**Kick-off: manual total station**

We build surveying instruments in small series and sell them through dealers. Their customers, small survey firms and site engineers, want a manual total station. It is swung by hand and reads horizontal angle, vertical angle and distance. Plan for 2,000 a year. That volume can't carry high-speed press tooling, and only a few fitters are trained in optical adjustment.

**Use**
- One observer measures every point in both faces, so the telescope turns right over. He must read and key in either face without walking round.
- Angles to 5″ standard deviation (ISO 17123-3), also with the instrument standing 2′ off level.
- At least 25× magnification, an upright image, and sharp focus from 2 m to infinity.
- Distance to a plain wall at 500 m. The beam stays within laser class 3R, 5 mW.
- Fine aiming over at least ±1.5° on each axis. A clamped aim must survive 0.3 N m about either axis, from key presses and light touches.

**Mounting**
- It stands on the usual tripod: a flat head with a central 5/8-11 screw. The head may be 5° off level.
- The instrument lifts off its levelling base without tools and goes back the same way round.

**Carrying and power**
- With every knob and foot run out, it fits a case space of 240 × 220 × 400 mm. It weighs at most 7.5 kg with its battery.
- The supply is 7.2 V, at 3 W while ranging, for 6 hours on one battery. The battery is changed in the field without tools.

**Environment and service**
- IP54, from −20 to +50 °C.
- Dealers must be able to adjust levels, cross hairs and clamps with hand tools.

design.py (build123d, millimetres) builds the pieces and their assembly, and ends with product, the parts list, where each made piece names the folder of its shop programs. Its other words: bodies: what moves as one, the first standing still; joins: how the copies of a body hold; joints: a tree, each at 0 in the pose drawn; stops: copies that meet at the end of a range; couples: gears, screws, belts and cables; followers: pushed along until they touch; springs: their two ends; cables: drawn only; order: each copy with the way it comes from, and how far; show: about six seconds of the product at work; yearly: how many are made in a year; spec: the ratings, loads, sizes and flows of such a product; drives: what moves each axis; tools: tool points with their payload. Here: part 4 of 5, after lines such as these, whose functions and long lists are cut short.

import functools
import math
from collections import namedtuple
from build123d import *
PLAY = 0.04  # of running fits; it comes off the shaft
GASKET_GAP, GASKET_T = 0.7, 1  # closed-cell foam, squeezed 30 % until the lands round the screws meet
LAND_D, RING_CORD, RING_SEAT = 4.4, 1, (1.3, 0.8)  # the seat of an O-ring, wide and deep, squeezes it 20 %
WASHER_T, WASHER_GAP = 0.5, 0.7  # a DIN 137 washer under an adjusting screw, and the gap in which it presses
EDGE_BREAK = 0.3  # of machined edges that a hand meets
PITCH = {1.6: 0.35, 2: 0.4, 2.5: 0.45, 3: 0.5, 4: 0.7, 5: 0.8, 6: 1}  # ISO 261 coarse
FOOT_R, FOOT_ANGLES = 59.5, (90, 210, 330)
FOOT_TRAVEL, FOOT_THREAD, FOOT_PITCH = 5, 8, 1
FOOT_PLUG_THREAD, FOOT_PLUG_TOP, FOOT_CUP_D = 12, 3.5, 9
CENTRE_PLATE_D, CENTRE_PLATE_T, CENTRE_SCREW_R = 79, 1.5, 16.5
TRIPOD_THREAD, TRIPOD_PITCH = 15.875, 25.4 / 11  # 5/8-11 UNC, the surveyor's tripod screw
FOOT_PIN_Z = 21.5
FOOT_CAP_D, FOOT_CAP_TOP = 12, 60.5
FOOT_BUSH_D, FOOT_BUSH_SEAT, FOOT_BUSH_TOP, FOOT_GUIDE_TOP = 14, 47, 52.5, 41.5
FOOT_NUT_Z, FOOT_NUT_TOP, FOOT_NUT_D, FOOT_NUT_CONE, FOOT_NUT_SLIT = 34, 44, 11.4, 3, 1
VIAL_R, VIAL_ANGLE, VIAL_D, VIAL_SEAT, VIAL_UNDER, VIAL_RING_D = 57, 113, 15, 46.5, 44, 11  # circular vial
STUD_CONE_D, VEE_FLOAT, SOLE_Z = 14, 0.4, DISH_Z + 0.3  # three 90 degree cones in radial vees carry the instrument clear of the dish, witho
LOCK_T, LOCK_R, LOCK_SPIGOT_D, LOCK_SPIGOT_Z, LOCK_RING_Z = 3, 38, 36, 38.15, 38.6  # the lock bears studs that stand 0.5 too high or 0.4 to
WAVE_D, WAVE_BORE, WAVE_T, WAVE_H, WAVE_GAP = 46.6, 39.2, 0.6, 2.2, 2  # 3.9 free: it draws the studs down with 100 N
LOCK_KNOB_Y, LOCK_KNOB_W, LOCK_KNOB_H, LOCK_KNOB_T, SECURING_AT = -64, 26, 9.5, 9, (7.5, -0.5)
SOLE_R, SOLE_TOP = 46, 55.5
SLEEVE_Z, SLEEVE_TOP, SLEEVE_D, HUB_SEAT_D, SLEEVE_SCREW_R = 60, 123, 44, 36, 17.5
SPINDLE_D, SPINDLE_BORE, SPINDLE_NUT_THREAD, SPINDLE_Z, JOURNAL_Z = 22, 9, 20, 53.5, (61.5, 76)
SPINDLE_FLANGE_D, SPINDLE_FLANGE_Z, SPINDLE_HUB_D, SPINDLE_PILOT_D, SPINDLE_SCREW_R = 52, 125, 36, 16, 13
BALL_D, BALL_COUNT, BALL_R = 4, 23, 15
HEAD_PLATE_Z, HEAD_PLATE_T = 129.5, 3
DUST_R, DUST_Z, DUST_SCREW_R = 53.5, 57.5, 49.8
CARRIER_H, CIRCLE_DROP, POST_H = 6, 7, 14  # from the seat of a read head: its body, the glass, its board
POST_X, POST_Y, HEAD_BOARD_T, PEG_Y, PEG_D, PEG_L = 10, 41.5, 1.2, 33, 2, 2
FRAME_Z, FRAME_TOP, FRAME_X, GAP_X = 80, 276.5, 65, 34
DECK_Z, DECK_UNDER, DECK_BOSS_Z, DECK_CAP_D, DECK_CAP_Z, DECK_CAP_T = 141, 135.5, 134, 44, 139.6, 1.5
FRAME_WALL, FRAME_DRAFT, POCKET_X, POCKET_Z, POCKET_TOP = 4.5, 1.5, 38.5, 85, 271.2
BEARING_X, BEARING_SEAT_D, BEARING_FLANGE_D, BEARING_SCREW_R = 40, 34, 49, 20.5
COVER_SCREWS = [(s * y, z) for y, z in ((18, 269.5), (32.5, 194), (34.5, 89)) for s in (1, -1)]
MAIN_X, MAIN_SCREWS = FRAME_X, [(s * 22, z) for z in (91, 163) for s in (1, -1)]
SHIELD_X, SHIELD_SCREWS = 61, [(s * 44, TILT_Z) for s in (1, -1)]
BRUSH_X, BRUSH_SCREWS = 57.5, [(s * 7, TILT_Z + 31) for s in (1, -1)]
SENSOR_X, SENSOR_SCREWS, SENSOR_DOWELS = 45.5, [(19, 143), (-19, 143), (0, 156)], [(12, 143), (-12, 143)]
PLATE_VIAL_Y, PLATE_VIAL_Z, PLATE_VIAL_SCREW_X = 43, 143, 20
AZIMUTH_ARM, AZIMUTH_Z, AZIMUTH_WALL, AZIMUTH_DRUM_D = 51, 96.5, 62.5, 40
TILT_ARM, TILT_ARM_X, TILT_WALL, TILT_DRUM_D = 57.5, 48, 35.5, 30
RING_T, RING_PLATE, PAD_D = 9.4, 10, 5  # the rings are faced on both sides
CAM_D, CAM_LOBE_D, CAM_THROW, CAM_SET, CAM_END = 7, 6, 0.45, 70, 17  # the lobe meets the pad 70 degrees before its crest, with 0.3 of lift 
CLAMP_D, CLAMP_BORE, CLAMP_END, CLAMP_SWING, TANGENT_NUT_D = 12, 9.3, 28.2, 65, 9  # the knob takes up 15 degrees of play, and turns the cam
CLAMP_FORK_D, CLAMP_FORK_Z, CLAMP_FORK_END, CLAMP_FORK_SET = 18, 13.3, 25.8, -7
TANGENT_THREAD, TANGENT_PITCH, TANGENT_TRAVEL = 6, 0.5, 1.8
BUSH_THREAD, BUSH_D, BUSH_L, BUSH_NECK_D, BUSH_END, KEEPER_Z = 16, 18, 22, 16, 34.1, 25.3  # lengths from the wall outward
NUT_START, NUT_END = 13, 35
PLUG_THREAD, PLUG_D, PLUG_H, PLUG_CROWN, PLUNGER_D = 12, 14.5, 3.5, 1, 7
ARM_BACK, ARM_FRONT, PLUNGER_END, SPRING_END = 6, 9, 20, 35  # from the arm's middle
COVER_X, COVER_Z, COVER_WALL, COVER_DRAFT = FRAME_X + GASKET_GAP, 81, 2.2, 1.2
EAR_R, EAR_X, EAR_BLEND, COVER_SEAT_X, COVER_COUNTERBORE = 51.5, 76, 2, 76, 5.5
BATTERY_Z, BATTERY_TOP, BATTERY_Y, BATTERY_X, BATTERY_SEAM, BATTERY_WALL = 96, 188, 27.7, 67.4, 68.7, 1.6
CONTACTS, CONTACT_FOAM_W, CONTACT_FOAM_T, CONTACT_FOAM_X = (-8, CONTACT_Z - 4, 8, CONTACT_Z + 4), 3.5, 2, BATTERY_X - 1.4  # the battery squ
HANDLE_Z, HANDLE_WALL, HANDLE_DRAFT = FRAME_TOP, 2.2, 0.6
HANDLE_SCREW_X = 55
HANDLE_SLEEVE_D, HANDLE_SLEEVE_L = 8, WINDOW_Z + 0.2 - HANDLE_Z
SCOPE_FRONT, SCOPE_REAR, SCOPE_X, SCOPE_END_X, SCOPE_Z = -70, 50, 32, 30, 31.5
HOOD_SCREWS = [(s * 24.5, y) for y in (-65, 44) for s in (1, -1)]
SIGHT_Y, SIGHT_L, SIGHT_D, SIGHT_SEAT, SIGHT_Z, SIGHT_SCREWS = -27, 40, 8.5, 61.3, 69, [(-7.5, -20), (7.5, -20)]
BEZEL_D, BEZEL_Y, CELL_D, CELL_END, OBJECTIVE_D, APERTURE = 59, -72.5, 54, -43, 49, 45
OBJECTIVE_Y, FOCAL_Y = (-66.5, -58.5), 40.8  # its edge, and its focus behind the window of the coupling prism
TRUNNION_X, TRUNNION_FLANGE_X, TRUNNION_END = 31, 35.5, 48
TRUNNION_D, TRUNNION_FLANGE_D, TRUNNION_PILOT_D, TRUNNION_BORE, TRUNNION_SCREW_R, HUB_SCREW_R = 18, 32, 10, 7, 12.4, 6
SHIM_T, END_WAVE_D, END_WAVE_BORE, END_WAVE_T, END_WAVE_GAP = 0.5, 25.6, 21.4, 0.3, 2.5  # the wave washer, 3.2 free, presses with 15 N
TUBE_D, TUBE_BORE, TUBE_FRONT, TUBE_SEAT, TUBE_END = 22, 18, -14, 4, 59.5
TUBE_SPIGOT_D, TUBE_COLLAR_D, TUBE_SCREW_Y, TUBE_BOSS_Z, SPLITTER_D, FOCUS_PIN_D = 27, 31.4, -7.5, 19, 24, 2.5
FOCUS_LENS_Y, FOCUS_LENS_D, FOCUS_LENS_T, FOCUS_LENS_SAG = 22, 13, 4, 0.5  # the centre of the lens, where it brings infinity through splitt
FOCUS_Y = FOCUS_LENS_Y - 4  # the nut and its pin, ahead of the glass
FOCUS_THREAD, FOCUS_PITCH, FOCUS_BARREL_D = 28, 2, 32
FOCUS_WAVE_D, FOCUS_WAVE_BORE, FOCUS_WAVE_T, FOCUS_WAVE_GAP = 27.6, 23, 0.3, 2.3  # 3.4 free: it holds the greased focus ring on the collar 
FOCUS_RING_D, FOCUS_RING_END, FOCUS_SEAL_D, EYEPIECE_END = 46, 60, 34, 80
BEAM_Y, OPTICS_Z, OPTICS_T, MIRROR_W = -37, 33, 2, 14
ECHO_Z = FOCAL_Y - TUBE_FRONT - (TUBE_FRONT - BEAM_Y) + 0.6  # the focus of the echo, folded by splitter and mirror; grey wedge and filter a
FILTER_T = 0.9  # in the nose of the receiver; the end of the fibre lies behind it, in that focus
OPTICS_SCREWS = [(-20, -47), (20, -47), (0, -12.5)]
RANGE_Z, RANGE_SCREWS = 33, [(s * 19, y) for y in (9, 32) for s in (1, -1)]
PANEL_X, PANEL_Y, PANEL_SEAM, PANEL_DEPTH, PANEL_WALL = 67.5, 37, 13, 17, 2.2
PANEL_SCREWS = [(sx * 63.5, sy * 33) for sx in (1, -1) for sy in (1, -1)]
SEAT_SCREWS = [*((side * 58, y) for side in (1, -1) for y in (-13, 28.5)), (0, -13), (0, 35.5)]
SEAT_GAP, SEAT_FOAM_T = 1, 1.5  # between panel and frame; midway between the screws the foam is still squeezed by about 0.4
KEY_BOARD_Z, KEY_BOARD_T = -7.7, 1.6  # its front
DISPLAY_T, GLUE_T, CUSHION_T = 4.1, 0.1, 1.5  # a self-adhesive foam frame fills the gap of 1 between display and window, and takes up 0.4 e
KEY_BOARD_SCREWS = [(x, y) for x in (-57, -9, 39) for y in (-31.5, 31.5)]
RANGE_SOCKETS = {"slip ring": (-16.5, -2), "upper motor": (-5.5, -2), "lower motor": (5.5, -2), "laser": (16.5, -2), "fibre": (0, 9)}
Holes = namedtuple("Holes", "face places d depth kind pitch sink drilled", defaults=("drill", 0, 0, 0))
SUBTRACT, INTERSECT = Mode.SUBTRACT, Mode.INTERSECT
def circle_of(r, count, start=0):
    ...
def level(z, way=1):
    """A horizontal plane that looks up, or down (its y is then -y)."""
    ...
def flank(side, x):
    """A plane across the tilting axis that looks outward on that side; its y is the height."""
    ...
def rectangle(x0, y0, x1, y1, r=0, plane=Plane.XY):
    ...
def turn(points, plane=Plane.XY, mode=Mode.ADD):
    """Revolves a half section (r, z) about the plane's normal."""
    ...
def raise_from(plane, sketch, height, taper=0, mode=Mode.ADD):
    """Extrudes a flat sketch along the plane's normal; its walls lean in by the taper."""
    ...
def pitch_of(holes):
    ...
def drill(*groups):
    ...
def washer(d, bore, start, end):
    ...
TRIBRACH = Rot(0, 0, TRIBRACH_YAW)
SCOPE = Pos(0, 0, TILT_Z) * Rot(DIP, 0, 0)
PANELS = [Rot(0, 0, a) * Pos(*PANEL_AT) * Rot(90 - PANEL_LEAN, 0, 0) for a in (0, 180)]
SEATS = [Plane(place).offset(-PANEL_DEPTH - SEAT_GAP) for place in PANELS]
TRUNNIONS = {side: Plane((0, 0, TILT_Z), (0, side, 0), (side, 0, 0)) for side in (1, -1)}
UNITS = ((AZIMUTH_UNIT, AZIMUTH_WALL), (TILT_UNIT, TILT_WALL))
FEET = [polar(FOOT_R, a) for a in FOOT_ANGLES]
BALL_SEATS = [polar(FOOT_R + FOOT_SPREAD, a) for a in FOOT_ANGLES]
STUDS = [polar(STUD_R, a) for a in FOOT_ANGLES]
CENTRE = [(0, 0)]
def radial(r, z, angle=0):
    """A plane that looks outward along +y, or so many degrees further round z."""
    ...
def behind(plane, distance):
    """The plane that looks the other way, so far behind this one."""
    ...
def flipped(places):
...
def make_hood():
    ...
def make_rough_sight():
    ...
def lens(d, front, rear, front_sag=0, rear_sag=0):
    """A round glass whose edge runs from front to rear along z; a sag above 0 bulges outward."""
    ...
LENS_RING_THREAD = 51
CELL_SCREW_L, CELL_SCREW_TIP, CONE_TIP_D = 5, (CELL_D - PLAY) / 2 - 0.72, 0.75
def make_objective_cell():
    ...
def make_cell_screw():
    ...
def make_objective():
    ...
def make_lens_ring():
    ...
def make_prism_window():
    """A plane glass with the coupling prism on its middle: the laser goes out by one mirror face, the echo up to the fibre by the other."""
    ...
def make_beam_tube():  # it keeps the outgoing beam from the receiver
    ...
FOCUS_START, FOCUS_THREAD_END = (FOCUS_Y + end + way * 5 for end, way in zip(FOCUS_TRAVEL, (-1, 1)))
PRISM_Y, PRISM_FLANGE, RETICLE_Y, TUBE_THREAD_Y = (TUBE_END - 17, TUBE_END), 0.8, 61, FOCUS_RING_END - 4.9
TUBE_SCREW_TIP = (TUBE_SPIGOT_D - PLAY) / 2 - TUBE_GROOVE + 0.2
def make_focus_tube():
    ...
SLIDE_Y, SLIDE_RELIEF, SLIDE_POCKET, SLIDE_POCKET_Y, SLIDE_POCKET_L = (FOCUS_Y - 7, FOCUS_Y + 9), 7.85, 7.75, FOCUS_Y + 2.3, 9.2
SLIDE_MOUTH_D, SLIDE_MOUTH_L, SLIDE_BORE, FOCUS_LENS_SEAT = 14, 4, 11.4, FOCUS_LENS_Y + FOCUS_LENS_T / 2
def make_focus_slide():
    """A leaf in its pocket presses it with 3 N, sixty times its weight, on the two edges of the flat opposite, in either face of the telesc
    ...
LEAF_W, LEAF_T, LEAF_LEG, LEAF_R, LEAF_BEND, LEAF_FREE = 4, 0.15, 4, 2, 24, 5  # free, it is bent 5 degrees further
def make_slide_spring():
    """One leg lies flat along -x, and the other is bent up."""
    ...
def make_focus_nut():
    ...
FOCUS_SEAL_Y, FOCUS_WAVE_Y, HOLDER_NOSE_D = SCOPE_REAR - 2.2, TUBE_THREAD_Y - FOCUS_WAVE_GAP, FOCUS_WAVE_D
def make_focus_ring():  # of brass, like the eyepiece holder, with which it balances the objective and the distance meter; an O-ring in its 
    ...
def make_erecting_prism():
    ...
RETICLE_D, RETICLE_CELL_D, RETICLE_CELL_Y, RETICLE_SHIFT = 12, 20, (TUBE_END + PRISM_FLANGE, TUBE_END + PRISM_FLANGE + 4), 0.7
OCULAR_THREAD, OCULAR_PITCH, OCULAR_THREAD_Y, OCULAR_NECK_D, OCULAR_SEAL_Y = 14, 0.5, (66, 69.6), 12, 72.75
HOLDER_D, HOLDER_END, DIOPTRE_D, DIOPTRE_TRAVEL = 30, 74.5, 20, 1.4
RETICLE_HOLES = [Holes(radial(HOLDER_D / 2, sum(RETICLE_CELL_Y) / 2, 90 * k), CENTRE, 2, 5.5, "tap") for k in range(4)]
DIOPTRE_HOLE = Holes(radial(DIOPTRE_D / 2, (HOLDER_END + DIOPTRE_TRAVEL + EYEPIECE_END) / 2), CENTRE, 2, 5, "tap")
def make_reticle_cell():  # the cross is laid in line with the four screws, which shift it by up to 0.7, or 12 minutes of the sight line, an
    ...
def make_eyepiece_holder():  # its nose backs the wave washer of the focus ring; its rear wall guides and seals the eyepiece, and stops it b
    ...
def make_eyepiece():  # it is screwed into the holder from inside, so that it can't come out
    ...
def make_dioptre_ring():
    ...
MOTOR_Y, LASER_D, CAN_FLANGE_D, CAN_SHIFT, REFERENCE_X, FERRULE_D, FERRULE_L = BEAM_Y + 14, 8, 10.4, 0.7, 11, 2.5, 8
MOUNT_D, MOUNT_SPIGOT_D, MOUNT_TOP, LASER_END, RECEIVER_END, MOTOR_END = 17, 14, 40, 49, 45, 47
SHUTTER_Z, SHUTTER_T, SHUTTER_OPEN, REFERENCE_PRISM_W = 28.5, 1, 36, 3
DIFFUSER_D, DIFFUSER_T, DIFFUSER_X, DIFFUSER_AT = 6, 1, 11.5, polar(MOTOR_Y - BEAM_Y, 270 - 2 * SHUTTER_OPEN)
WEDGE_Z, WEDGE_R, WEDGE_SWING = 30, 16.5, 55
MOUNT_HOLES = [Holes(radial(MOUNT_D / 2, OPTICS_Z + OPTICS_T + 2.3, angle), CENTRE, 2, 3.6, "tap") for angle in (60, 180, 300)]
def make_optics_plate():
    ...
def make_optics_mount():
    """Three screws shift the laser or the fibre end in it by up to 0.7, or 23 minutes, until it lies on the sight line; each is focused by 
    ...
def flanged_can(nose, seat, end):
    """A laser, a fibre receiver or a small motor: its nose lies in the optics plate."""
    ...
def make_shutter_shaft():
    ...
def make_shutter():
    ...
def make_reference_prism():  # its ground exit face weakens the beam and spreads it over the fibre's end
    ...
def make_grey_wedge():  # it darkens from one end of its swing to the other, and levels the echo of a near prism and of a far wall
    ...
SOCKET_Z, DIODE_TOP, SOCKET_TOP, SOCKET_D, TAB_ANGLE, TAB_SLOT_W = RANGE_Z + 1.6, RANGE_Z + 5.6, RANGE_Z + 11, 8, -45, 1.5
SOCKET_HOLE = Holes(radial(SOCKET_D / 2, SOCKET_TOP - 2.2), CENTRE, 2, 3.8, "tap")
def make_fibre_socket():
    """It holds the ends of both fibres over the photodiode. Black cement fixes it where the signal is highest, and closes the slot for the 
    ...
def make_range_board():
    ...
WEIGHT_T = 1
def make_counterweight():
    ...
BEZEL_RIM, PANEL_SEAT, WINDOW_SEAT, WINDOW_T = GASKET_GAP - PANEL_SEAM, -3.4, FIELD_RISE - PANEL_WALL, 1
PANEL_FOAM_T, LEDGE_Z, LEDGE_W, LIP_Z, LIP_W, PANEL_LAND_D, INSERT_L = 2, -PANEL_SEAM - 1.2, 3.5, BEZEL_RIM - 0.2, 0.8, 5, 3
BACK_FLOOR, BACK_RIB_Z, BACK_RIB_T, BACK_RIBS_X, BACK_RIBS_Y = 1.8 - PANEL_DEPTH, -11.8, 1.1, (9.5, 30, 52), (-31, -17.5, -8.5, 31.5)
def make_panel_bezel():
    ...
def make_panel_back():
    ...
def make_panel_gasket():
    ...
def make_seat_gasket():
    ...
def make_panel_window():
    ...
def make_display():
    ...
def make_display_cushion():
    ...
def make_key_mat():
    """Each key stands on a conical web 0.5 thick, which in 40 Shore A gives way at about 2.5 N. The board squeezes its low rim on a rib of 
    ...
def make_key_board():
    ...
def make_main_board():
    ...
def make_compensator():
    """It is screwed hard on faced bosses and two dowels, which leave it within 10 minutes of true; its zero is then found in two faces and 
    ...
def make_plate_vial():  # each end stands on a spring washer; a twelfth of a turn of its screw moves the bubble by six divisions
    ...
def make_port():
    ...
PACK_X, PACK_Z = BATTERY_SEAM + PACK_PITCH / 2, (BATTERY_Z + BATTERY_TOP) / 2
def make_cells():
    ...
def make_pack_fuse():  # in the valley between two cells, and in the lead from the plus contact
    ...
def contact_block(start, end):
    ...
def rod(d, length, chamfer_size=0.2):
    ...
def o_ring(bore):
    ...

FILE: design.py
def make_cable_sleeve():  # slit, it is laid round the lead once the plug has passed the trunnion
    d, start, end = TRUNNION_BORE - 0.04, 24.5, HUB_END + 1
    with BuildPart() as sleeve:
        add(washer(d, d - 2, start, end))
        raise_from(level(start), rectangle(-0.15, 0, 0.15, d), end - start, mode=SUBTRACT)
    return sleeve.part


def make_insert():
    with BuildPart() as insert:
        turn([(1, -INSERT_L), (1.5, -INSERT_L), (1.5, 0), (1, 0)])
    return insert.part


def make_ball():
    with BuildPart() as ball:
        Sphere(BALL_D / 2)
    return ball.part


HANDLE_SCREW_L, HANDLE_SCREW_HEAD, HANDLE_KEY = HANDLE_SLEEVE_L + 5, 2.2, 3
HANDLE_SCREW_HOLE = Holes(level(HANDLE_SCREW_HEAD), CENTRE, HANDLE_KEY, HANDLE_SCREW_HEAD + 0.3)


def handle_screw_blank():
    with BuildPart() as screw:
        turn([(0, -HANDLE_SCREW_L), (2.5, -HANDLE_SCREW_L, -0.5), (2.5, 0), (6.5, 0, -0.3), (6.5, HANDLE_SCREW_HEAD, -0.6), (0, HANDLE_SCREW_HEAD)])
    return screw.part


def make_handle_screw():  # in the field a bent key reaches its socket from under the arch
    with BuildPart() as screw:
        add(handle_screw_blank())
        drill(HANDLE_SCREW_HOLE)
        with BuildSketch():
            RegularPolygon(HANDLE_KEY / 2 + 0.02, 6, major_radius=False)
        extrude(amount=HANDLE_SCREW_HEAD, mode=SUBTRACT)
    return screw.part


SCREW_HEADS = {"ISO7045": {2: (4, 1.6), 2.5: (5, 2.1), 3: (5.6, 2.4)}, "ISO4762": {2: (3.8, 2), 2.5: (4.5, 2.5), 3: (5.5, 3), 4: (7, 4)},
               "ISO7380": {4: (7.6, 2.2), 5: (9.5, 2.75)}, "ISO10642": {2: (4.48, 1.24), 2.5: (5.6, 1.55), 3: (6.72, 1.86)}, "TAPPING": {2.2: (4.2, 1.8)}}


@functools.cache
def screw(name):
    """A standard screw by its name; its shank points to -z."""
    kind, size = name.split()
    d, length = (float(v) for v in size.lstrip("M").split("x"))
    r, (across_head, high) = d / 2, SCREW_HEADS.get(kind, {}).get(d, (d, 0))
    head = across_head / 2
    tip = [(0, -length), (0.2, -length), (r, -length + 0.8 * d)] if kind == "TAPPING" else [(0, -length), (r, -length, -0.12 * d)]
    tops = {"ISO4026": [(r, 0)], "ISO10642": [(r, -high), (head, 0)], "ISO4762": [(r, 0), (head, 0), (head, high, -0.1 * high)],
            "ISO7380": [(r, 0), (head, 0), (head, 0.33), (0.4 * head, high)]}
    top = tops.get(kind, [(r, 0), (head, 0), (head, 0.45 * high), (0.6 * head, high)])
    crest = top[-1][1]
    with BuildPart() as part:
        turn([*tip, *top, (0, crest)])
        with BuildSketch(level(crest)):
            if kind in ("ISO7045", "TAPPING"):
                Rectangle(0.55 * across_head, 0.25 * d)
                Rectangle(0.25 * d, 0.55 * across_head)
            else:
                RegularPolygon(d * (0.25 if kind == "ISO4026" else 0.35), 6, major_radius=False)
        extrude(amount=-0.45 * d, mode=SUBTRACT)
    return part.part


# ================================================================ assembly
def at(plane, places, frame=Location()):
    return [frame * plane.location * Pos(*place) for place in places]


def inward(r, z):
    """Where a set screw stands whose top lies at the radius r."""
    return radial(r, z).location


def bearing_on(d, holes, length):
    """Where the set screw of a radial hole stands when its tip bears on that diameter."""
    mouth = holes.face.origin
    return holes.face.offset(d / 2 + length - math.hypot(mouth.X, mouth.Y)).location


FOOT_PLACES = [TRIBRACH * Pos(x, y, 0) * Rot(0, 0, 40) for x, y in FEET]
LOCK = TRIBRACH * LOCK_PLANE.location
LINE = SCOPE * SIGHT_LINE.location
HALVES = [SCOPE, SCOPE * Rot(0, 180, 0)]  # the upper and the lower half of the telescope
ENDS = {side: SCOPE * plane.location for side, plane in SCOPE_FLANKS.items()}
SIDES = [Location(), Rot(0, 0, 180)]
HEADS = [plane.location * Rot(0, 0, a) for plane in (level(HEAD_PLATE_Z, -1), TRUNNIONS[1].offset(BEARING_X)) for a in (0, 180)]
ARMS = [unit.location for unit, wall in UNITS]
WALLS = [unit.offset(wall).location for unit, wall in UNITS]
PLUGS = [behind(unit, 0).location for unit, wall in UNITS]
PADS = [place * Rot(0, 90, 0) for place in ARMS]
CLAMP_FORKS = [place * Rot(0, 0, CLAMP_FORK_SET) for place in ARMS]
CAP_PLACES = [TRIBRACH * Rot(0, 0, angle) * Pos(FOOT_R, 0) * Rot(0, 0, 90) for angle in FOOT_ANGLES]
VIAL, DETENT = TRIBRACH * Pos(*VIAL_AT), TRIBRACH * Pos(0, -DETENT_Y)
MOUNTS = [half * Pos(0, BEAM_Y) for half in HALVES]
VANE = HALVES[1] * Pos(0, MOTOR_Y, SHUTTER_Z) * Rot(0, 0, SHUTTER_OPEN)
FIBRE_SOCKET = SCOPE * Pos(*RANGE_SOCKETS["fibre"])
LEAF_CREST = math.sqrt(TUBE_BORE**2 - LEAF_W**2) / 2  # its edges touch the bore
LEAF = Plane((0, LEAF_R + LEAF_T - LEAF_CREST, SLIDE_POCKET_Y), (0, 0, 1), (0, 1, 0)).location * Rot(0, LEAF_BEND / 2, 0) * Pos(0, 0, -LEAF_R - LEAF_T)
SPRING_PIN_L, FOCUS_PIN_R, SECURING_L, SECURING_TOP, CAN_SEAT = 16, 6.6, 8, -LOCK_KNOB_Y - 1, OPTICS_Z + OPTICS_T + 0.8

if __name__ == "__main__":
    foot_screw, foot_sleeve, foot_knob, foot_bush, foot_plug, stud, ball = make_foot_screw(), make_foot_sleeve(), make_foot_knob(), make_foot_bush(), make_foot_plug(), make_stud(), make_ball()
    carrier, fold_prism, head_board, circle, trunnion, bearing = make_head_carrier(), make_fold_prism(), make_head_board(), make_circle(), make_trunnion(), make_bearing_sleeve()
    cam, bush, nut, tangent, clamp_knob, tangent_knob = make_clamp_cam(), make_knob_bush(), make_tangent_nut(), make_tangent_screw(), make_clamp_knob(), make_tangent_knob()
    plunger, spring, hood, hood_gasket, sight, side_gasket = make_plunger(), make_plunger_spring(), make_hood(), make_hood_gasket(), make_rough_sight(), make_side_gasket()
    optics_plate, mount, shutter_shaft, motor = make_optics_plate(), make_optics_mount(), make_shutter_shaft(), flanged_can(OPTICS_Z, OPTICS_Z + OPTICS_T, MOTOR_END)
    sight_lens, sight_mark = lens(6.05, SIGHT_Y + SIGHT_L - 2.5, SIGHT_Y + SIGHT_L - 0.7, 0, 0.24), lens(6.05, SIGHT_Y + 1.5, SIGHT_Y + 2.5)
    foot_nut, cell_screw, ferrule, lift = make_foot_nut(), make_cell_screw(), rod(FERRULE_D, FERRULE_L), (WASHER_GAP - WASHER_T) / 2
    sensor_dowel, vial_washer, clamp_fork, diffuser = rod(2, 6), washer(6, 2.7, 0, WASHER_T), make_clamp_fork(), lens(DIFFUSER_D, 0, DIFFUSER_T)
    bezel, back, seat_gasket, window, display, mat, key_board = make_panel_bezel(), make_panel_back(), make_seat_gasket(), make_panel_window(), make_display(), make_key_mat(), make_key_board()
    foot_cap, foot_pin, fork_pin, insert, handle_screw = make_foot_cap(), rod(2.5, SPRING_PIN_L), make_fork_pin(), make_insert(), make_handle_screw()
    panel_gasket, trunnion_seal, dot, squeeze = make_panel_gasket(), o_ring(TRUNNION_PILOT_D), rod(10, 0.3, 0), (GASKET_T - GASKET_GAP) / 2
    handle_sleeve, cushion = make_handle_sleeve(), make_display_cushion()
    assembly = Compound(children=[
        TRIBRACH * make_base_plate(),  # Base plate-1
        TRIBRACH * make_tripod_bush(),  # Tripod bush-1
        TRIBRACH * Pos(0, 0, CENTRE_SEAT) * make_centre_plate(),  # Centre plate-1
        *[p * screw("ISO10642 M2x6") for p in at(level(CENTRE_SEAT + CENTRE_PLATE_T), CENTRE_SCREWS, TRIBRACH)],  # Centre plate screw
        *[p * foot_screw for p in FOOT_PLACES],  # Foot screw
        *[p * foot_plug for p in at(Plane.XY, BALL_SEATS, TRIBRACH)],  # Foot plug
        *[p * foot_knob for p in FOOT_PLACES],  # Foot knob
        *[p * foot_sleeve for p in FOOT_PLACES],  # Foot sleeve
        *[p * Pos(-SPRING_PIN_L / 2, 0, FOOT_PIN_Z) * Rot(0, 90, 0) * foot_pin for p in FOOT_PLACES],  # Foot pin
        *[p * foot_bush for p in FOOT_PLACES],  # Foot bush
        *[p * foot_nut for p in FOOT_PLACES],  # Foot nut
        *[p * Pos(0, 0, FOOT_SCREW_TOP) * screw("ISO7380 M5x6") for p in FOOT_PLACES],  # Stop screw
        *[p * foot_cap for p in CAP_PLACES],  # Foot cap
        TRIBRACH * make_upper_plate(),  # Upper plate-1
        VIAL * make_circular_vial(),  # Circular vial-1
        VIAL * Pos(0, 0, VIAL_SEAT + RING_SEAT[1] / 2) * o_ring(VIAL_RING_D),  # Vial ring-1
        *[p * screw("ISO4762 M2x6") for p in at(level(VIAL_UNDER, -1), flipped(VIAL_SCREWS), VIAL)],  # Circular vial screw
        TRIBRACH * Pos(0, 0, WAVE_SEAT - (WAVE_GAP + WAVE_H) / 2) * wave_washer(WAVE_D, WAVE_BORE, WAVE_T, WAVE_H),  # Wave washer-1
        TRIBRACH * Pos(0, 0, LOCK_RING_Z) * make_lock_ring(),  # Lock ring-1
        *[p * fork_pin for p in at(level(LOCK_RING_Z), FORK, TRIBRACH)],  # Fork pin
        TRIBRACH * Pos(0, 0, LOCK_SPIGOT_Z - RETAINER_T) * make_lock_retainer(),  # Lock retainer-1
        *[p * screw("ISO7045 M2.5x4") for p in at(level(LOCK_SPIGOT_Z - RETAINER_T, -1), flipped(RETAINER_SCREWS), TRIBRACH)],  # Retainer screw
        LOCK * make_lock_shaft(),  # Lock shaft-1
        LOCK * make_lock_knob(),  # Lock knob-1
        LOCK * LOCK_SHAFT_HOLE.face.offset(-11).location * rod(2, 10),  # Lock knob pin-1
        TRIBRACH * level(LOCK_SCREW_Z, -1).location * Pos(0, LOCK_GROOVE) * screw(f"ISO4026 M3x{LOCK_SCREW_L}"),  # Lock shaft screw-1
        LOCK * Pos(*SECURING_AT, SECURING_TOP) * screw(f"ISO4026 M2.5x{SECURING_L}"),  # Securing screw-1
        DETENT * level(DETENT_Z, -1).location * make_detent(),  # Detent-1

        DETENT * level(DETENT_Z + DETENT_PRELOAD, -1).location * make_detent_ball(),  # Detent ball-1
        TRIBRACH * make_sole(),  # Sole-1
        TRIBRACH * LUG_TURN * Pos(0, 0, LUG_Z) * make_lug(),  # Lug-1
        TRIBRACH * LUG_TURN * level(SOLE_Z + 0.2, -1).location * Pos(LUG_SCREW_R, 0) * screw("ISO10642 M3x8"),  # Lug screw-1
        *[TRIBRACH * Pos(x, y, 0) * stud for x, y in STUDS],  # Stud
        *[p * screw("ISO4762 M4x12") for p in at(SOLE_HOLES[1].face.offset(-SOLE_HOLES[1].depth), SOLE_HOLES[1].places, TRIBRACH)],  # Sole screw
        TRIBRACH * Pos(0, 0, SOLE_RECESS - CAP_T) * make_centre_cap(),  # Centre cap-1
        *[p * screw("ISO7045 M2x5") for p in at(level(SOLE_RECESS - CAP_T, -1), SOLE_HOLES[3].places, TRIBRACH)],  # Centre cap screw
        TRIBRACH * make_axis_sleeve(),  # Axis sleeve-1
        *[p * ball for p in at(level(BALL_Z), circle_of(BALL_R, BALL_COUNT))],  # Ball
        make_azimuth_hub(),  # Azimuth hub-1
        *[p * circle for p in (Pos(0, 0, AZIMUTH_CIRCLE_Z), ENDS[1] * Pos(0, 0, TILT_CIRCLE_X))],  # Glass circle
        make_spindle(),  # Spindle-1
        make_spindle_nut(),  # Spindle nut-1
        Pos(*SPINDLE_DOWEL[0], DECK_BOSS_Z - 4.5) * rod(3, 8, 0.3),  # Spindle dowel-1
        make_plummet(),  # Laser plummet-1
        Pos(0, 0, SPINDLE_Z - RING_SEAT[1] / 2) * o_ring(SPINDLE_BORE),  # Plummet ring-1
        *[p * screw("ISO4762 M2x6") for p in at(level(PLUMMET_Z, -1), flipped(PLUMMET_SCREWS))],  # Plummet screw
        Pos(0, 0, HEAD_PLATE_Z) * make_head_plate(),  # Head plate-1
        *[p * screw("ISO10642 M2.5x6") for p in at(level(HEAD_PLATE_Z + HEAD_PLATE_T), PLATE_SCREWS)],  # Head plate screw
        *[p * carrier for p in HEADS],  # Head carrier
        *[p * fold_prism for p in HEADS],  # Fold prism
        *[p * Pos(0, 0, POST_H + HEAD_BOARD_T) * Rot(0, 180, 0) * head_board for p in HEADS],  # Head board
        *[p * screw("ISO4762 M2x18") for head in HEADS for p in at(level(POST_H + HEAD_BOARD_T), HEAD_POSTS, head)],  # Head screw
        make_frame(),  # Frame-1
        *[p * screw("ISO7380 M4x8") for p in at(level(DECK_CAP_Z - 2.4), circle_of(SPINDLE_SCREW_R, 3, 90))],  # Spindle screw
        Pos(0, 0, DECK_CAP_Z) * make_deck_cap(),  # Deck cap-1
        Pos(0, 0, DUST_TOP - squeeze) * make_dust_gasket(),  # Dust gasket-1
        make_dust_cover(),  # Dust cover-1
        Pos(0, 0, DUST_Z + DUST_WALL) * make_felt_ring(),  # Felt ring-1
        *[p * screw("ISO4762 M2x6") for p in at(level(DUST_SEAT, -1), DUST_SCREWS)],  # Dust cover screw
        Pos(0, 0, AZIMUTH_Z - RING_T / 2) * make_azimuth_brake_ring(),  # Azimuth brake ring-1
        TRUNNIONS[-1].offset(TILT_ARM_X - RING_T / 2).location * make_tilt_brake_ring(),  # Tilt brake ring-1
        PADS[0] * make_azimuth_pad(),  # Azimuth pad-1
        PADS[1] * make_tilt_pad(),  # Tilt pad-1
        *[p * cam for p in ARMS],  # Clamp cam
        ARMS[0] * make_azimuth_clamp_sleeve(),  # Azimuth clamp sleeve-1
        ARMS[1] * make_tilt_clamp_sleeve(),  # Tilt clamp sleeve-1
        *[p * clamp_fork for p in CLAMP_FORKS],  # Clamp fork
        *[p * bearing_on(CLAMP_D - PLAY, CLAMP_FORK_HOLE, 3) * screw("ISO4026 M3x3") for p in CLAMP_FORKS],  # Fork screw
        *[p * bush for p in WALLS],  # Knob bush
        *[p * nut for p in WALLS],  # Tangent nut
        *[p * bearing_on(CLAMP_BORE + 0.1, CLAMP_KNOB_HOLE, KEEPER_L) * screw(f"ISO4026 M3x{KEEPER_L}") for p in WALLS],  # Keeper screw
        *[p * tangent for p in WALLS],  # Tangent screw
        ARMS[0] * Pos(0, 0, CAM_END) * rod(4, AZIMUTH_WALL + TIP_SEAT - CAM_END, 0.4),  # Azimuth tip-1
        ARMS[1] * Pos(0, 0, CAM_END) * rod(4, TILT_WALL + TIP_SEAT - CAM_END, 0.4),  # Tilt tip-1
        *[p * clamp_knob for p in WALLS],  # Clamp knob
        *[p * tangent_knob for p in WALLS],  # Tangent knob
        *[p * inward(8.48, TANGENT_KNOB_HOLE.face.origin.Z) * screw("ISO4026 M3x6") for p in WALLS],  # Tangent knob screw
        PLUGS[0] * make_azimuth_plunger_housing(),  # Azimuth plunger housing-1
        PLUGS[1] * make_tilt_plunger_housing(),  # Tilt plunger housing-1
        *[p * plunger for p in PLUGS],  # Plunger
        *[p * Pos(0, 0, PLUNGER_END) * spring for p in PLUGS],  # Plunger spring
        SCOPE * make_telescope_body(),  # Telescope body-1
        LINE * Pos(0, 0, CELL_SEAT + RING_SEAT[1] / 2) * o_ring(CELL_D),  # Objective seal-1
        LINE * make_objective_cell(),  # Objective cell-1
        *[p * Pos(0, CELL_SCREW_Y, CELL_SCREW_TIP + CELL_SCREW_L) * cell_screw for p in HALVES],  # Cell screw
        LINE * make_objective(),  # Objective-1
        LINE * make_lens_ring(),  # Lens ring-1
        LINE * make_prism_window(),  # Coupling prism-1
        LINE * make_beam_tube(),  # Beam tube-1
        LINE * make_focus_tube(),  # Focus tube-1
        *[p * Pos(0, TUBE_SCREW_Y, TUBE_SCREW_TIP + CELL_SCREW_L) * cell_screw for p in HALVES],  # Tube screw
        LINE * lens(SPLITTER_D, TUBE_FRONT, TUBE_FRONT + 2),  # Beam splitter-1
        LINE * make_focus_slide(),  # Focus slide-1
        LINE * LEAF * make_slide_spring(),  # Slide spring-1
        LINE * lens(FOCUS_LENS_D, FOCUS_LENS_SEAT - FOCUS_LENS_T, FOCUS_LENS_SEAT, -FOCUS_LENS_SAG, -FOCUS_LENS_SAG),  # Focus lens-1
        LINE * make_focus_nut(),  # Focus nut-1
        LINE * inward(FOCUS_PIN_R, FOCUS_Y) * rod(FOCUS_PIN_D, 6),  # Focus pin-1
        LINE * make_focus_ring(),  # Focus ring-1
        LINE * Pos(0, 0, FOCUS_SEAL_Y) * o_ring(FOCUS_SEAL_D),  # Focus seal-1
        LINE * Pos(0, 0, FOCUS_WAVE_Y - 0.1) * wave_washer(FOCUS_WAVE_D, FOCUS_WAVE_BORE, FOCUS_WAVE_T, FOCUS_WAVE_GAP + 0.2),  # Focus washer-1
        LINE * make_erecting_prism(),  # Erecting prism-1
        LINE * lens(RETICLE_D, RETICLE_Y, RETICLE_Y + 2),  # Reticle-1
        LINE * make_reticle_cell(),  # Reticle cell-1
        *[LINE * bearing_on(RETICLE_CELL_D, holes, 4) * screw("ISO4026 M2x4") for holes in RETICLE_HOLES],  # Reticle screw
        LINE * make_eyepiece_holder(),  # Eyepiece holder-1
        LINE * make_eyepiece(),  # Eyepiece-1
        LINE * Pos(0, 0, OCULAR_SEAL_Y) * o_ring(OCULAR_NECK_D),  # Eyepiece seal-1
        LINE * make_dioptre_ring(),  # Dioptre ring-1
        LINE * bearing_on(OCULAR_NECK_D - PLAY, DIOPTRE_HOLE, 4) * screw("ISO4026 M2x4"),  # Dioptre screw-1
        LINE * lens(10, EYEPIECE_END - 13, EYEPIECE_END - 3, 1),  # Ocular-1
        *[p * Pos(0, 0, OPTICS_Z) * optics_plate for p in HALVES],  # Optics plate
        *[p * screw("ISO7045 M2x6") for half in HALVES for p in at(level(OPTICS_Z + OPTICS_T), OPTICS_SCREWS, half)],  # Optics screw
        *[p * mount for p in MOUNTS],  # Optics mount
        *[p * bearing_on(CAN_FLANGE_D, holes, 3) * screw("ISO4026 M2x3") for p in MOUNTS for holes in MOUNT_HOLES],  # Mount screw
        MOUNTS[0] * flanged_can(ECHO_Z - FILTER_T, CAN_SEAT, RECEIVER_END),  # Fibre receiver-1
        MOUNTS[1] * flanged_can(OPTICS_Z, CAN_SEAT, LASER_END),  # Ranging laser-1
        *[p * Pos(0, MOTOR_Y) * motor for p in HALVES],  # Shutter motor
        *[p * Pos(0, MOTOR_Y) * shutter_shaft for p in HALVES],  # Shutter shaft
        HALVES[0] * Pos(0, MOTOR_Y, WEDGE_Z) * make_grey_wedge(),  # Grey wedge-1
        VANE * make_shutter(),  # Shutter-1
        VANE * Pos(0, 0, SHUTTER_T) * make_reference_prism(),  # Reference prism-1
        *[p * diffuser for p in (LINE * Pos(DIFFUSER_X, 0, CELL_END - 0.5), VANE * Pos(*DIFFUSER_AT, SHUTTER_T))],  # Diffuser
        MOUNTS[1] * Pos(REFERENCE_X, 0, OPTICS_Z) * ferrule,  # Reference ferrule-1
        SCOPE * Pos(0, 0, RANGE_Z) * make_range_board(),  # Range board-1
        FIBRE_SOCKET * make_fibre_socket(),  # Fibre socket-1
        FIBRE_SOCKET * Pos(0, 0, DIODE_TOP + 0.2) * ferrule,  # Fibre ferrule-1
        FIBRE_SOCKET * bearing_on(FERRULE_D, SOCKET_HOLE, 3) * screw("ISO4026 M2x3"),  # Ferrule screw-1
        HALVES[1] * Pos(0, 0, RANGE_Z) * make_counterweight(),  # Counterweight-1
        *[p * screw("ISO7045 M2x6") for half, t in zip(HALVES, (1.6, WEIGHT_T)) for p in at(level(RANGE_Z + t), RANGE_SCREWS, half)],  # Range screw
        *[p * Pos(0, 0, SCOPE_Z - squeeze) * hood_gasket for p in HALVES],  # Hood gasket
        *[p * hood for p in HALVES],  # Hood
        *[p * screw("ISO4762 M2.5x12") for half in HALVES for p in at(level(HOOD_SEAT), HOOD_SCREWS, half)],  # Hood screw
        *[p * sight for p in HALVES],  # Rough sight
        *[p * Pos(0, 0, SIGHT_Z) * SIGHT_LINE.location * sight_lens for p in HALVES],  # Sight lens
        *[p * Pos(0, 0, SIGHT_Z) * SIGHT_LINE.location * sight_mark for p in HALVES],  # Sight mark
        *[p * screw("TAPPING 2.2x6.5") for half in HALVES for p in at(level(SIGHT_SEAT + 2), SIGHT_SCREWS, half)],  # Sight screw
        *[p * Pos(0, 0, TRUNNION_X - RING_SEAT[1] / 2) * trunnion_seal for p in ENDS.values()],  # Trunnion seal
        *[p * trunnion for p in ENDS.values()],  # Trunnion
        *[p * screw("ISO4762 M2.5x5") for end in ENDS.values() for p in at(level(TRUNNION_FLANGE_X - TRUNNION_HOLES[0].depth), TRUNNION_SCREWS, end)],  # Trunnion screw
        *[plane.location * bearing for plane in TRUNNIONS.values()],  # Bearing sleeve
        *[p * screw("ISO10642 M3x8") for plane in TRUNNIONS.values() for p in at(plane.offset(BEARING_END), BEARING_SCREWS)],  # Bearing screw
        ENDS[-1] * washer(25, TRUNNION_D, TRUNNION_FLANGE_X, TRUNNION_FLANGE_X + SHIM_T),  # Trunnion shim-1
        ENDS[-1] * Pos(0, 0, BEARING_END - 0.1) * wave_washer(END_WAVE_D, END_WAVE_BORE, END_WAVE_T, END_WAVE_GAP + 0.2),  # Trunnion washer-1
        ENDS[1] * make_tilt_hub(),  # Tilt hub-1
        ENDS[-1] * make_brake_drum(),  # Brake drum-1
        *[p * screw("ISO4762 M2.5x8") for end in ENDS.values() for p in at(level(HUB_END), HUB_SCREWS, end)],  # Hub screw
        ENDS[-1] * make_cable_sleeve(),  # Cable sleeve-1
        ENDS[-1] * make_slip_ring_disc(),  # Slip ring disc-1
        TRUNNIONS[-1].location * make_brush_block(),  # Brush block-1
        *[p * screw("ISO7045 M2x6") for p in at(flank(-1, BRUSH_X + 2), BRUSH_SCREWS)],  # Brush screw
        TRUNNIONS[1].offset(SHIELD_X).location * make_circle_shield(),  # Circle shield-1
        *[p * screw("ISO7045 M2x5") for p in at(flank(1, SHIELD_X + CAP_T), SHIELD_SCREWS)],  # Shield screw
        flank(-1, 0).location * make_compensator(),  # Compensator-1
        *[p * sensor_dowel for p in at(flank(-1, SENSOR_X - 3.5), SENSOR_DOWELS)],  # Compensator dowel
        *[p * screw("ISO4762 M3x8") for p in at(flank(-1, SENSOR_X + 3), SENSOR_SCREWS)],  # Compensator screw
        Pos(0, PLATE_VIAL_Y, PLATE_VIAL_Z + WASHER_GAP) * make_plate_vial(),  # Plate vial-1
        *[p * vial_washer for p in at(level(PLATE_VIAL_Z + lift), PLATE_VIAL_SCREWS)],  # Vial washer
        *[p * screw("ISO4762 M2.5x6") for p in at(level(PLATE_VIAL_Z + WASHER_GAP + 2), PLATE_VIAL_SCREWS)],  # Vial screw
        PORT.location * make_port(),  # Serial port-1
        flank(1, MAIN_X).location * make_main_board(),  # Main board-1
        *[p * screw("ISO7045 M2.5x6") for p in at(flank(1, MAIN_X + 1.6), MAIN_SCREWS)],  # Main board screw
        *[p * flank(1, FRAME_X - squeeze).location * side_gasket for p in SIDES],  # Side gasket
        make_side_cover(),  # Side cover-1
        SIDES[1] * make_battery_cover(),  # Battery cover-1
        *[p * screw("ISO7045 M2.5x16") for side in (1, -1) for p in at(flank(side, COVER_SEAT_X), COVER_SCREWS)],  # Cover screw
        flank(-1, 0).location * contact_block(COVER_X - 1.5, BATTERY_X),  # Spring contacts-1
        flank(-1, CONTACT_FOAM_X).location * make_contact_gasket(),  # Contact gasket-1
        flank(-1, 0).location * contact_block(BATTERY_X, BATTERY_SEAM),  # Battery contacts-1
        SIDES[1] * make_battery_case(),  # Battery case-1
        SIDES[1] * make_battery_lid(),  # Battery lid-1
        flank(-1, BATTERY_SEAM).location * Pos(0, PACK_Z) * rod(7, 0.2, 0),  # Vent membrane-1
        SIDES[1] * make_cells(),  # Cells-1
        flank(-1, 0).location * make_pack_fuse(),  # Pack fuse-1
        *[seat.offset((SEAT_GAP - SEAT_FOAM_T) / 2).location * seat_gasket for seat in SEATS],  # Seat gasket
        *[p * back for p in PANELS],  # Panel back
        *[p * insert for panel in PANELS for p in at(level(-PANEL_SEAM), PANEL_SCREWS, panel)],  # Panel insert
        *[p * screw("ISO4762 M2.5x8") for panel in PANELS for p in at(level(BACK_FLOOR), SEAT_SCREWS, panel)],  # Seat screw
        *[p * Pos(0, 0, LEDGE_Z) * panel_gasket for p in PANELS],  # Panel gasket
        *[p * bezel for p in PANELS],  # Panel bezel
        *[p * Pos(0, 0, WINDOW_SEAT - GLUE_T - WINDOW_T) * window for p in PANELS],  # Panel window
        *[p * Pos(0, 0, KEY_BOARD_Z + GLUE_T) * display for p in PANELS],  # Display
        *[p * Pos(0, 0, (KEY_BOARD_Z + DISPLAY_T + WINDOW_SEAT - WINDOW_T - CUSHION_T) / 2) * cushion for p in PANELS],  # Display cushion
        *[p * Pos(0, 0, KEY_BOARD_Z) * mat for p in PANELS],  # Key mat
        *[p * Pos(0, 0, KEY_BOARD_Z - KEY_BOARD_T) * key_board for p in PANELS],  # Key board
        *[p * screw("TAPPING 2.2x6.5") for panel in PANELS for p in at(level(KEY_BOARD_Z - KEY_BOARD_T, -1), KEY_BOARD_SCREWS, panel)],  # Key board screw
        *[p * screw("ISO7045 M2x12") for panel in PANELS for p in at(level(PANEL_SEAT), PANEL_SCREWS, panel)],  # Panel screw
        *[p * Pos(HANDLE_SCREW_X, 0, ceiling_at(HANDLE_SCREW_X)) * Rot(0, 180 - FRAME_DRAFT, 0) * dot for p in SIDES],  # Sealing dot
        make_handle_grip(),  # Handle grip-1
        make_handle_shell(),  # Handle shell-1
        *[p * handle_sleeve for p in at(level(HANDLE_Z), GRIP_HOLES.places)],  # Handle sleeve
        *[p * handle_screw for p in at(level(HANDLE_Z + HANDLE_SLEEVE_L), GRIP_HOLES.places)],  # Handle screw
    ])


# ================================================================ product
def each(name, count, first=1):
    return [f"{name}-{k}" for k in range(first, first + count)]


def one(*names, number=1):
    return [f"{name}-{number}" for name in names]


def thread(male, d, pitch, start, end):
    return {"male": male, "d": d, "pitch": pitch, "from": [0, 0, start], "to": [0, 0, end]}


def tapped(holes, depth=None):
    """The planned threads of a group of holes."""
    ends = lambda place, deep: list(holes.face.from_local_coords((*place, -deep)))
    return [{"male": False, "d": holes.d, "pitch": pitch_of(holes), "from": ends(p, 0), "to": ends(p, depth or holes.depth)} for p in holes.places]


def made(name, material, finish, *threads, **more):
    return {name: {"folder": name.lower().replace(" ", "_"), "material": material, "finish": finish, **({"threads": list(threads)} if threads else {}), **more}}


def bought(name, what, material=None, finish=None, grams=None, **more):
    return {name: {"bought": what, **{k: v for k, v in (("material", material), ("finish", finish), ("grams", grams)) if v}, **more}}


def way(frame, x, y, z):
    """A direction of that frame, in the product's."""
    return [round(v, 5) for v in (frame * Pos(x, y, z)).position - frame.position]


def spot(frame, x=0, y=0, z=0):
    return [round(v, 3) for v in (frame * Pos(x, y, z)).position]


def put(copies, direction=None, travel=30):
    return {"put": [copies] if isinstance(copies, str) else copies, **({"from": direction, "travel": travel} if direction else {})}

def group(name, steps, direction=None, travel=30, **more):
    """Built aside, and then put in."""
    return [{"group": name, "steps": steps}, {**put("@" + name, direction, travel), **more}]


CAST, ALLOY, STEEL, SHEET, BRASS, PLASTIC, FOAM = "aluminium A380", "aluminium 6061-T6", "stainless steel 303", "stainless steel 304", "brass C360", "PC-ABS", "foam"
HUB_STEEL = "stainless steel 420"  # annealed; it expands nearly as the glass circles and the axis sleeve do, to which the hubs are bonded
GREEN, LIGHT, GREY, BLACK, ANODISED = "#93bd95 paint", "#d6d6d2 plastic", "#8f8d84 plastic", "#26272b paint", "black anodised"
UP, DOWN, RIGHT, LEFT, FRONT, BACK = [0, 0, 1], [0, 0, -1], [1, 0, 0], [-1, 0, 0], [0, -1, 0], [0, 1, 0]
AHEAD, ASTERN = way(LINE, 0, 0, -1), way(LINE, 0, 0, 1)
AXES = ("Azimuth", "Tilt")
TURNS = 360 * TANGENT_TRAVEL / TANGENT_PITCH
SHUTTER_MOTOR, BALL_PLUNGER = "micro stepper motor 8 mm, 5 V, 140 ohm", "ball plunger M4 x 9, slot, steel, 4 to 9 N"
CONE_SCREW, CONE_THREAD = "set screw with cone point ISO 4027 M3 x 5", thread(True, 3, PITCH[3], 0, 1.125 - CELL_SCREW_L)
SECURING_IN, SECURING_OUT = (round(360 * travel / PITCH[2.5]) for travel in (-4.2, LOCK_KNOB_T + 0.5))
DIOPTRE_TURN = 360 * DIOPTRE_TRAVEL / OCULAR_PITCH

pieces = {
    **made("Base plate", CAST, BLACK, *tapped(BASE_HOLES[2])),
    **made("Tripod bush", BRASS, "blackened brass", thread(False, TRIPOD_THREAD, TRIPOD_PITCH, TRIPOD_BUSH_Z, TRIPOD_BUSH_TOP)),
    **made("Centre plate", SHEET, "#4a4c50 paint"),
    **made("Foot screw", STEEL, "stainless steel", thread(True, FOOT_THREAD, FOOT_PITCH, FOOT_THREAD_Z, FOOT_SCREW_TOP), *tapped(FOOT_STOP_HOLE)),
    **made("Foot plug", BRASS, "brass", thread(True, FOOT_PLUG_THREAD, 0.75, 0.5, FOOT_PLUG_TOP)),
    **made("Foot knob", "PA6-GF30", "black plastic"),
    **made("Foot sleeve", ALLOY, ANODISED),
    **made("Foot bush", BRASS, "brass", thread(False, FOOT_CAP_D, FOOT_CAP_PITCH, FOOT_CAP_THREAD_Z, FOOT_BUSH_TOP)),
    **made("Foot nut", "phosphor bronze", "bronze", thread(False, FOOT_THREAD, FOOT_PITCH, FOOT_NUT_Z, FOOT_NUT_TOP)),
    **made("Foot cap", ALLOY, ANODISED, thread(True, FOOT_CAP_D, FOOT_CAP_PITCH, FOOT_CAP_THREAD_Z + 1.4, FOOT_BUSH_TOP + 1)),
    **made("Upper plate", CAST, BLACK),
    **made("Lock ring", SHEET, "stainless steel"),
    **made("Fork pin", STEEL, "stainless steel"),
    **made("Lock retainer", SHEET, "stainless steel"),
    **made("Lock shaft", STEEL, "stainless steel"),
    **made("Lock knob", "PA6-GF30", "black plastic"),
    **made("Sole", STEEL, "blackened steel", *tapped(SOLE_HOLES[0], SOLE_TOP - SOLE_Z)),
    **made("Lug", SHEET, "blackened steel"),
    **made("Stud", STEEL, "stainless steel", thread(True, 6, 1, *STUD_THREAD)),
    **made("Centre cap", "aluminium 5052-H32", ANODISED),
    **made("Axis sleeve", "case-hardening steel 16MnCr5", "steel"),
    **made("Spindle", "case-hardening steel 16MnCr5", "steel", thread(True, SPINDLE_NUT_THREAD, 0.75, SPINDLE_Z, JOURNAL_Z[0] - 1.5)),
    **made("Spindle nut", BRASS, "brass", thread(False, SPINDLE_NUT_THREAD, 0.75, SPINDLE_Z + 0.5, SLEEVE_Z - 0.05)),
    **made("Azimuth hub", HUB_STEEL, "stainless steel"),
    **made("Head plate", SHEET, "stainless steel"),
    **made("Head carrier", "PBT-GF30", "black plastic"),
    **made("Head board", "FR4", "green"),
    **made("Frame", CAST, GREEN, *(t for h in FRAME_HOLES if h.kind == "tap" and h.d >= 5 for t in tapped(h, 5))),
    **made("Deck cap", "aluminium 5052-H32", GREEN),
    **made("Dust cover", CAST, BLACK),
    **made("Dust gasket", FOAM, "dark grey rubber"),
    **made("Felt ring", "felt", "dark grey felt"),
    **made("Azimuth brake ring", "brass C260", "brass"),
    **made("Tilt brake ring", "brass C260", "brass"),
    **made("Azimuth pad", BRASS, "brass"),
    **made("Tilt pad", BRASS, "brass"),
    **made("Clamp cam", STEEL, "stainless steel"),
    **made("Clamp fork", STEEL, "stainless steel"),
    **made("Azimuth clamp sleeve", STEEL, "stainless steel"),
    **made("Tilt clamp sleeve", STEEL, "stainless steel"),
    **made("Knob bush", ALLOY, ANODISED, thread(True, BUSH_THREAD, 1, -6.5, -1.5)),
    **made("Tangent nut", BRASS, "brass", thread(False, TANGENT_THREAD, TANGENT_PITCH, NUT_START + 9, NUT_END)),
    **made("Tangent screw", STEEL, "stainless steel", thread(True, TANGENT_THREAD, TANGENT_PITCH, NUT_START + 6, TANGENT_SEAT)),
    **made("Clamp knob", ALLOY, ANODISED),
    **made("Tangent knob", ALLOY, ANODISED),
    **made("Azimuth plunger housing", ALLOY, ANODISED, thread(True, PLUG_THREAD, 1, AZIMUTH_WALL - 7, AZIMUTH_WALL - 1.5)),
    **made("Tilt plunger housing", ALLOY, ANODISED, thread(True, PLUG_THREAD, 1, TILT_WALL - 7, TILT_WALL - 1.5)),
    **made("Plunger", BRASS, "brass"),
    **made("Plunger spring", "stainless steel 304", "stainless steel"),
    **made("Telescope body", CAST, GREEN, inside="black paint"),
    **made("Beam tube", ALLOY, ANODISED),
    **made("Objective cell", BRASS, "blackened brass", thread(False, LENS_RING_THREAD, 0.5, BEZEL_Y + EDGE_BREAK, OBJECTIVE_Y[0] + 0.5)),
    **made("Lens ring", BRASS, "blackened brass", thread(True, LENS_RING_THREAD, 0.5, OBJECTIVE_Y[0] - 3.5, OBJECTIVE_Y[0])),
    **made("Focus tube", BRASS, "blackened brass", thread(True, TUBE_D - 1, 0.5, TUBE_THREAD_Y + 1, TUBE_END)),
    **made("Focus slide", ALLOY, ANODISED),
    **made("Slide spring", "stainless spring steel 301", "stainless steel", flexible=True),
    **made("Focus nut", BRASS, "brass", thread(True, FOCUS_THREAD, FOCUS_PITCH, FOCUS_Y - 4, FOCUS_Y + 4)),
    **made("Focus ring", BRASS, "blackened brass", thread(False, FOCUS_THREAD, FOCUS_PITCH, FOCUS_START, FOCUS_THREAD_END)),
    **made("Reticle cell", BRASS, "blackened brass"),
    **made("Eyepiece holder", BRASS, "blackened brass", thread(False, TUBE_D - 1, 0.5, TUBE_THREAD_Y, TUBE_END + 0.2), thread(False, OCULAR_THREAD, OCULAR_PITCH, RETICLE_CELL_Y[1] + 0.05, OCULAR_THREAD_Y[1] + 0.2)),
    **made("Eyepiece", BRASS, "blackened brass", thread(True, OCULAR_THREAD, OCULAR_PITCH, *OCULAR_THREAD_Y)),
    **made("Dioptre ring", ALLOY, ANODISED),
    **made("Optics plate", SHEET, "blackened steel"),
    **made("Optics mount", ALLOY, ANODISED),
    **made("Fibre socket", ALLOY, ANODISED),
    **made("Shutter", "aluminium 5052-H32", ANODISED),
    **made("Range board", "FR4", "green"),
    **made("Counterweight", "brass C260", "brass"),
    **made("Hood gasket", FOAM, "dark grey rubber"),
    **made("Hood", PLASTIC, LIGHT),
    **made("Rough sight", PLASTIC, "black plastic"),
    **made("Trunnion", STEEL, "stainless steel"),
    **made("Bearing sleeve", "phosphor bronze", "bronze"),
    **made("Tilt hub", HUB_STEEL, "stainless steel"),
    **made("Brake drum", STEEL, "stainless steel"),
    **made("Circle shield", SHEET, "blackened steel"),
    **made("Main board", "FR4", "green"),
    **made("Side gasket", FOAM, "dark grey rubber"),
    **made("Side cover", PLASTIC, LIGHT),
    **made("Battery cover", PLASTIC, LIGHT),
    **made("Contact gasket", FOAM, "dark grey rubber"),
    **made("Battery case", PLASTIC, LIGHT),
    **made("Battery lid", PLASTIC, LIGHT),
    **made("Seat gasket", FOAM, "dark grey rubber"),
    **made("Panel back", PLASTIC, GREY),
    **made("Panel gasket", FOAM, "dark grey rubber"),
    **made("Panel bezel", PLASTIC, GREY),
    **made("Panel window", "acrylic", "clear"),
    **made("Display cushion", FOAM, "dark grey rubber"),
    **made("Key mat", "silicone", "#c3cbd3 rubber"),
    **made("Key board", "FR4", "green"),
    **made("Handle grip", PLASTIC, LIGHT),
    **made("Handle shell", PLASTIC, LIGHT),
    **made("Handle sleeve", BRASS, "brass"),
    **made("Handle screw", STEEL, "stainless steel", thread(True, 5, 0.8, -HANDLE_SCREW_L, -HANDLE_SCREW_L + 8)),
    **bought("Circular vial", "circular vial in its mount 15 x 8, 8 minutes per 2 mm", "brass", "#d8e8a0 plastic", 6, threads=tapped(CIRCULAR_VIAL_HOLES._replace(kind="tap"))),
    **bought("Plate vial", "tubular vial in its mount, 30 seconds per 2 mm", "glass", "#d8e8a0 plastic", 12),
    **bought("Glass circle", "absolute code disc 79 x 46 x 3, chrome on glass", "glass", "clear", 24),
    **bought("Fold prism", "dove prism 10.4 x 10 x 4.2", "glass", "clear", 0.7),
    **bought("Laser plummet", "flanged laser module 8 x 30, 635 nm, 0.5 mW, 3.3 V", "brass", "brass", 12),
    **bought("Objective", "achromatic doublet 49 mm, f 105 mm, coated", "glass", "clear", 52),
    **bought("Coupling prism", "plane window 46 x 2 with cemented mirror prism 14", "glass", "clear", 11.7),
    **bought("Beam splitter", "dichroic plate 24 x 2, reflects 650 to 690 nm", "glass", "clear", 2.3),
    **bought("Focus lens", f"negative lens {FOCUS_LENS_D} mm, f -42 mm", "glass", "clear", 1.5),
    **bought("Erecting prism", "Abbe-Koenig roof prism, N-BK7, glass path 26.5 mm, in flanged mount 18 x 17", "glass", "clear", 11),
    **bought("Reticle", "etched reticle 12 x 2", "glass", "clear", 0.6),
    **bought("Ocular", "cemented eyepiece group 10 mm, f 6.7 mm", "glass", "clear", 2),
    **bought("Sight lens", "plano-convex lens 6 mm, f 36 mm", "glass", "clear", 0.2),
    **bought("Sight mark", "opal reticle 6 x 1 with a triangle", "glass", "white plastic", 0.1),
    **bought("Fibre receiver", "bare end of a 0.25 mm PMMA fibre behind a narrow-band filter, in a focusing barrel 8 x 13.5", "brass", "nickel", 4),
    **bought("Ranging laser", "laser diode with monitor diode, 660 nm, 4 mW, 2.3 V, in a focusing barrel 8 x 16", "brass", "brass", 5),
    **bought("Grey wedge", "circular graded neutral filter, density 0 to 4, sector 33 x 1", "glass", "#55585c plastic", 0.8),
    **bought("Reference prism", "dove prism 14 x 3 x 3, one face ground", "glass", "clear", 0.25),
    **bought("Diffuser", "light-shaping diffuser 6 x 1, 1 degree", "PC", "clear", 0.034),
    **bought("Reference ferrule", "fibre ferrule 2.5 x 8 with a 0.25 mm PMMA fibre", "stainless steel", "stainless steel", 0.3),
    **bought("Fibre ferrule", "twin-fibre ferrule 2.5 x 8 with a graded-index lens", "stainless steel", "stainless steel", 0.3),
    **bought("Cell screw", CONE_SCREW, "steel", "blackened steel", 0.2, threads=[CONE_THREAD]),
    **bought("Tube screw", CONE_SCREW, "steel", "blackened steel", 0.2, threads=[CONE_THREAD]),
    **bought("Detent", BALL_PLUNGER, "mild steel", "blackened steel", 0.67, threads=[thread(True, 4, PITCH[4], -DETENT_L, 0)]),
    **bought("Detent ball", BALL_PLUNGER, "hardened steel", "bright steel", 0.064),
    **bought("Shutter motor", SHUTTER_MOTOR, "steel", "steel", 3),
    **bought("Shutter shaft", SHUTTER_MOTOR, "steel", "steel", 0.1),
    **bought("Slip ring disc", "face slip ring, 4 tracks, 1 A", "FR4", "gold", 3),
    **bought("Brush block", "face slip ring, 4 tracks, 1 A", "FR4", "green", 2),
    **bought("Compensator", "liquid two-axis tilt sensor, reads 20 minutes each way to 1 second, 3.3 V", "aluminium", "nickel", 110),
    **bought("Serial port", "circular connector, 6 pins, RS-232 and USB, IP67", "brass", "nickel", 6, threads=[thread(True, 10, 0.75, -9, 0)]),
    **bought("Display", "graphic LCD 192 x 128 with backlight, 3.3 V", "glass", "#6f8f86 plastic", 24),
    **bought("Cells", "NiMH pack of 6 AA cells with thermal fuse, 7.2 V, 2.5 Ah", "steel", "#2f7d4a plastic", 180),
    **bought("Pack fuse", "PTC strap fuse for battery packs, holds 1.2 A, 15 V", "nickel", "nickel", 0.3),
    **bought("Spring contacts", "spring contact block, 2 poles, 3 A", "PA6", "black plastic", 1),
    **bought("Battery contacts", "contact plate, 2 poles, 3 A", "PA6", "gold", 0.5),
    **bought("Wave washer", "wave spring washer for bearing 6204, 46.6 x 39.2 x 0.6, 90 N", "spring steel", "bright steel", 2.3, flexible=True),
    **bought("Trunnion washer", "wave spring washer for bearing 6000, 25.6 x 21.4 x 0.3, 40 N", "spring steel", "bright steel", 0.365, flexible=True),
    **bought("Focus washer", "wave spring washer for bearing 6001, 27.6 x 23 x 0.3, 40 N", "spring steel", "bright steel", 0.431, flexible=True),
    **bought("Trunnion shim", "shim ring DIN 988 18 x 25 x 0.5", "spring steel", "bright steel", 0.93),
    **bought("Cable sleeve", "slit silicone tube 7 x 5, 27 long", "silicone", "black rubber", 0.6),
    **bought("Sealing dot", "self-adhesive polyester dot 10 x 0.3", "PET", "white plastic", 0.05),  # it closes the hole of a handle screw from inside
    **bought("Vent membrane", "self-adhesive vent of water-repellent acrylic membrane 7 x 0.2, IP67", "acrylic", "white plastic", 0.01),
    **bought("Foot pin", "slotted spring pin ISO 8752 2.5 x 16", "spring steel", "steel", 0.4),
    **bought("Lock knob pin", "slotted spring pin ISO 8752 2 x 10", "spring steel", "steel", 0.2),
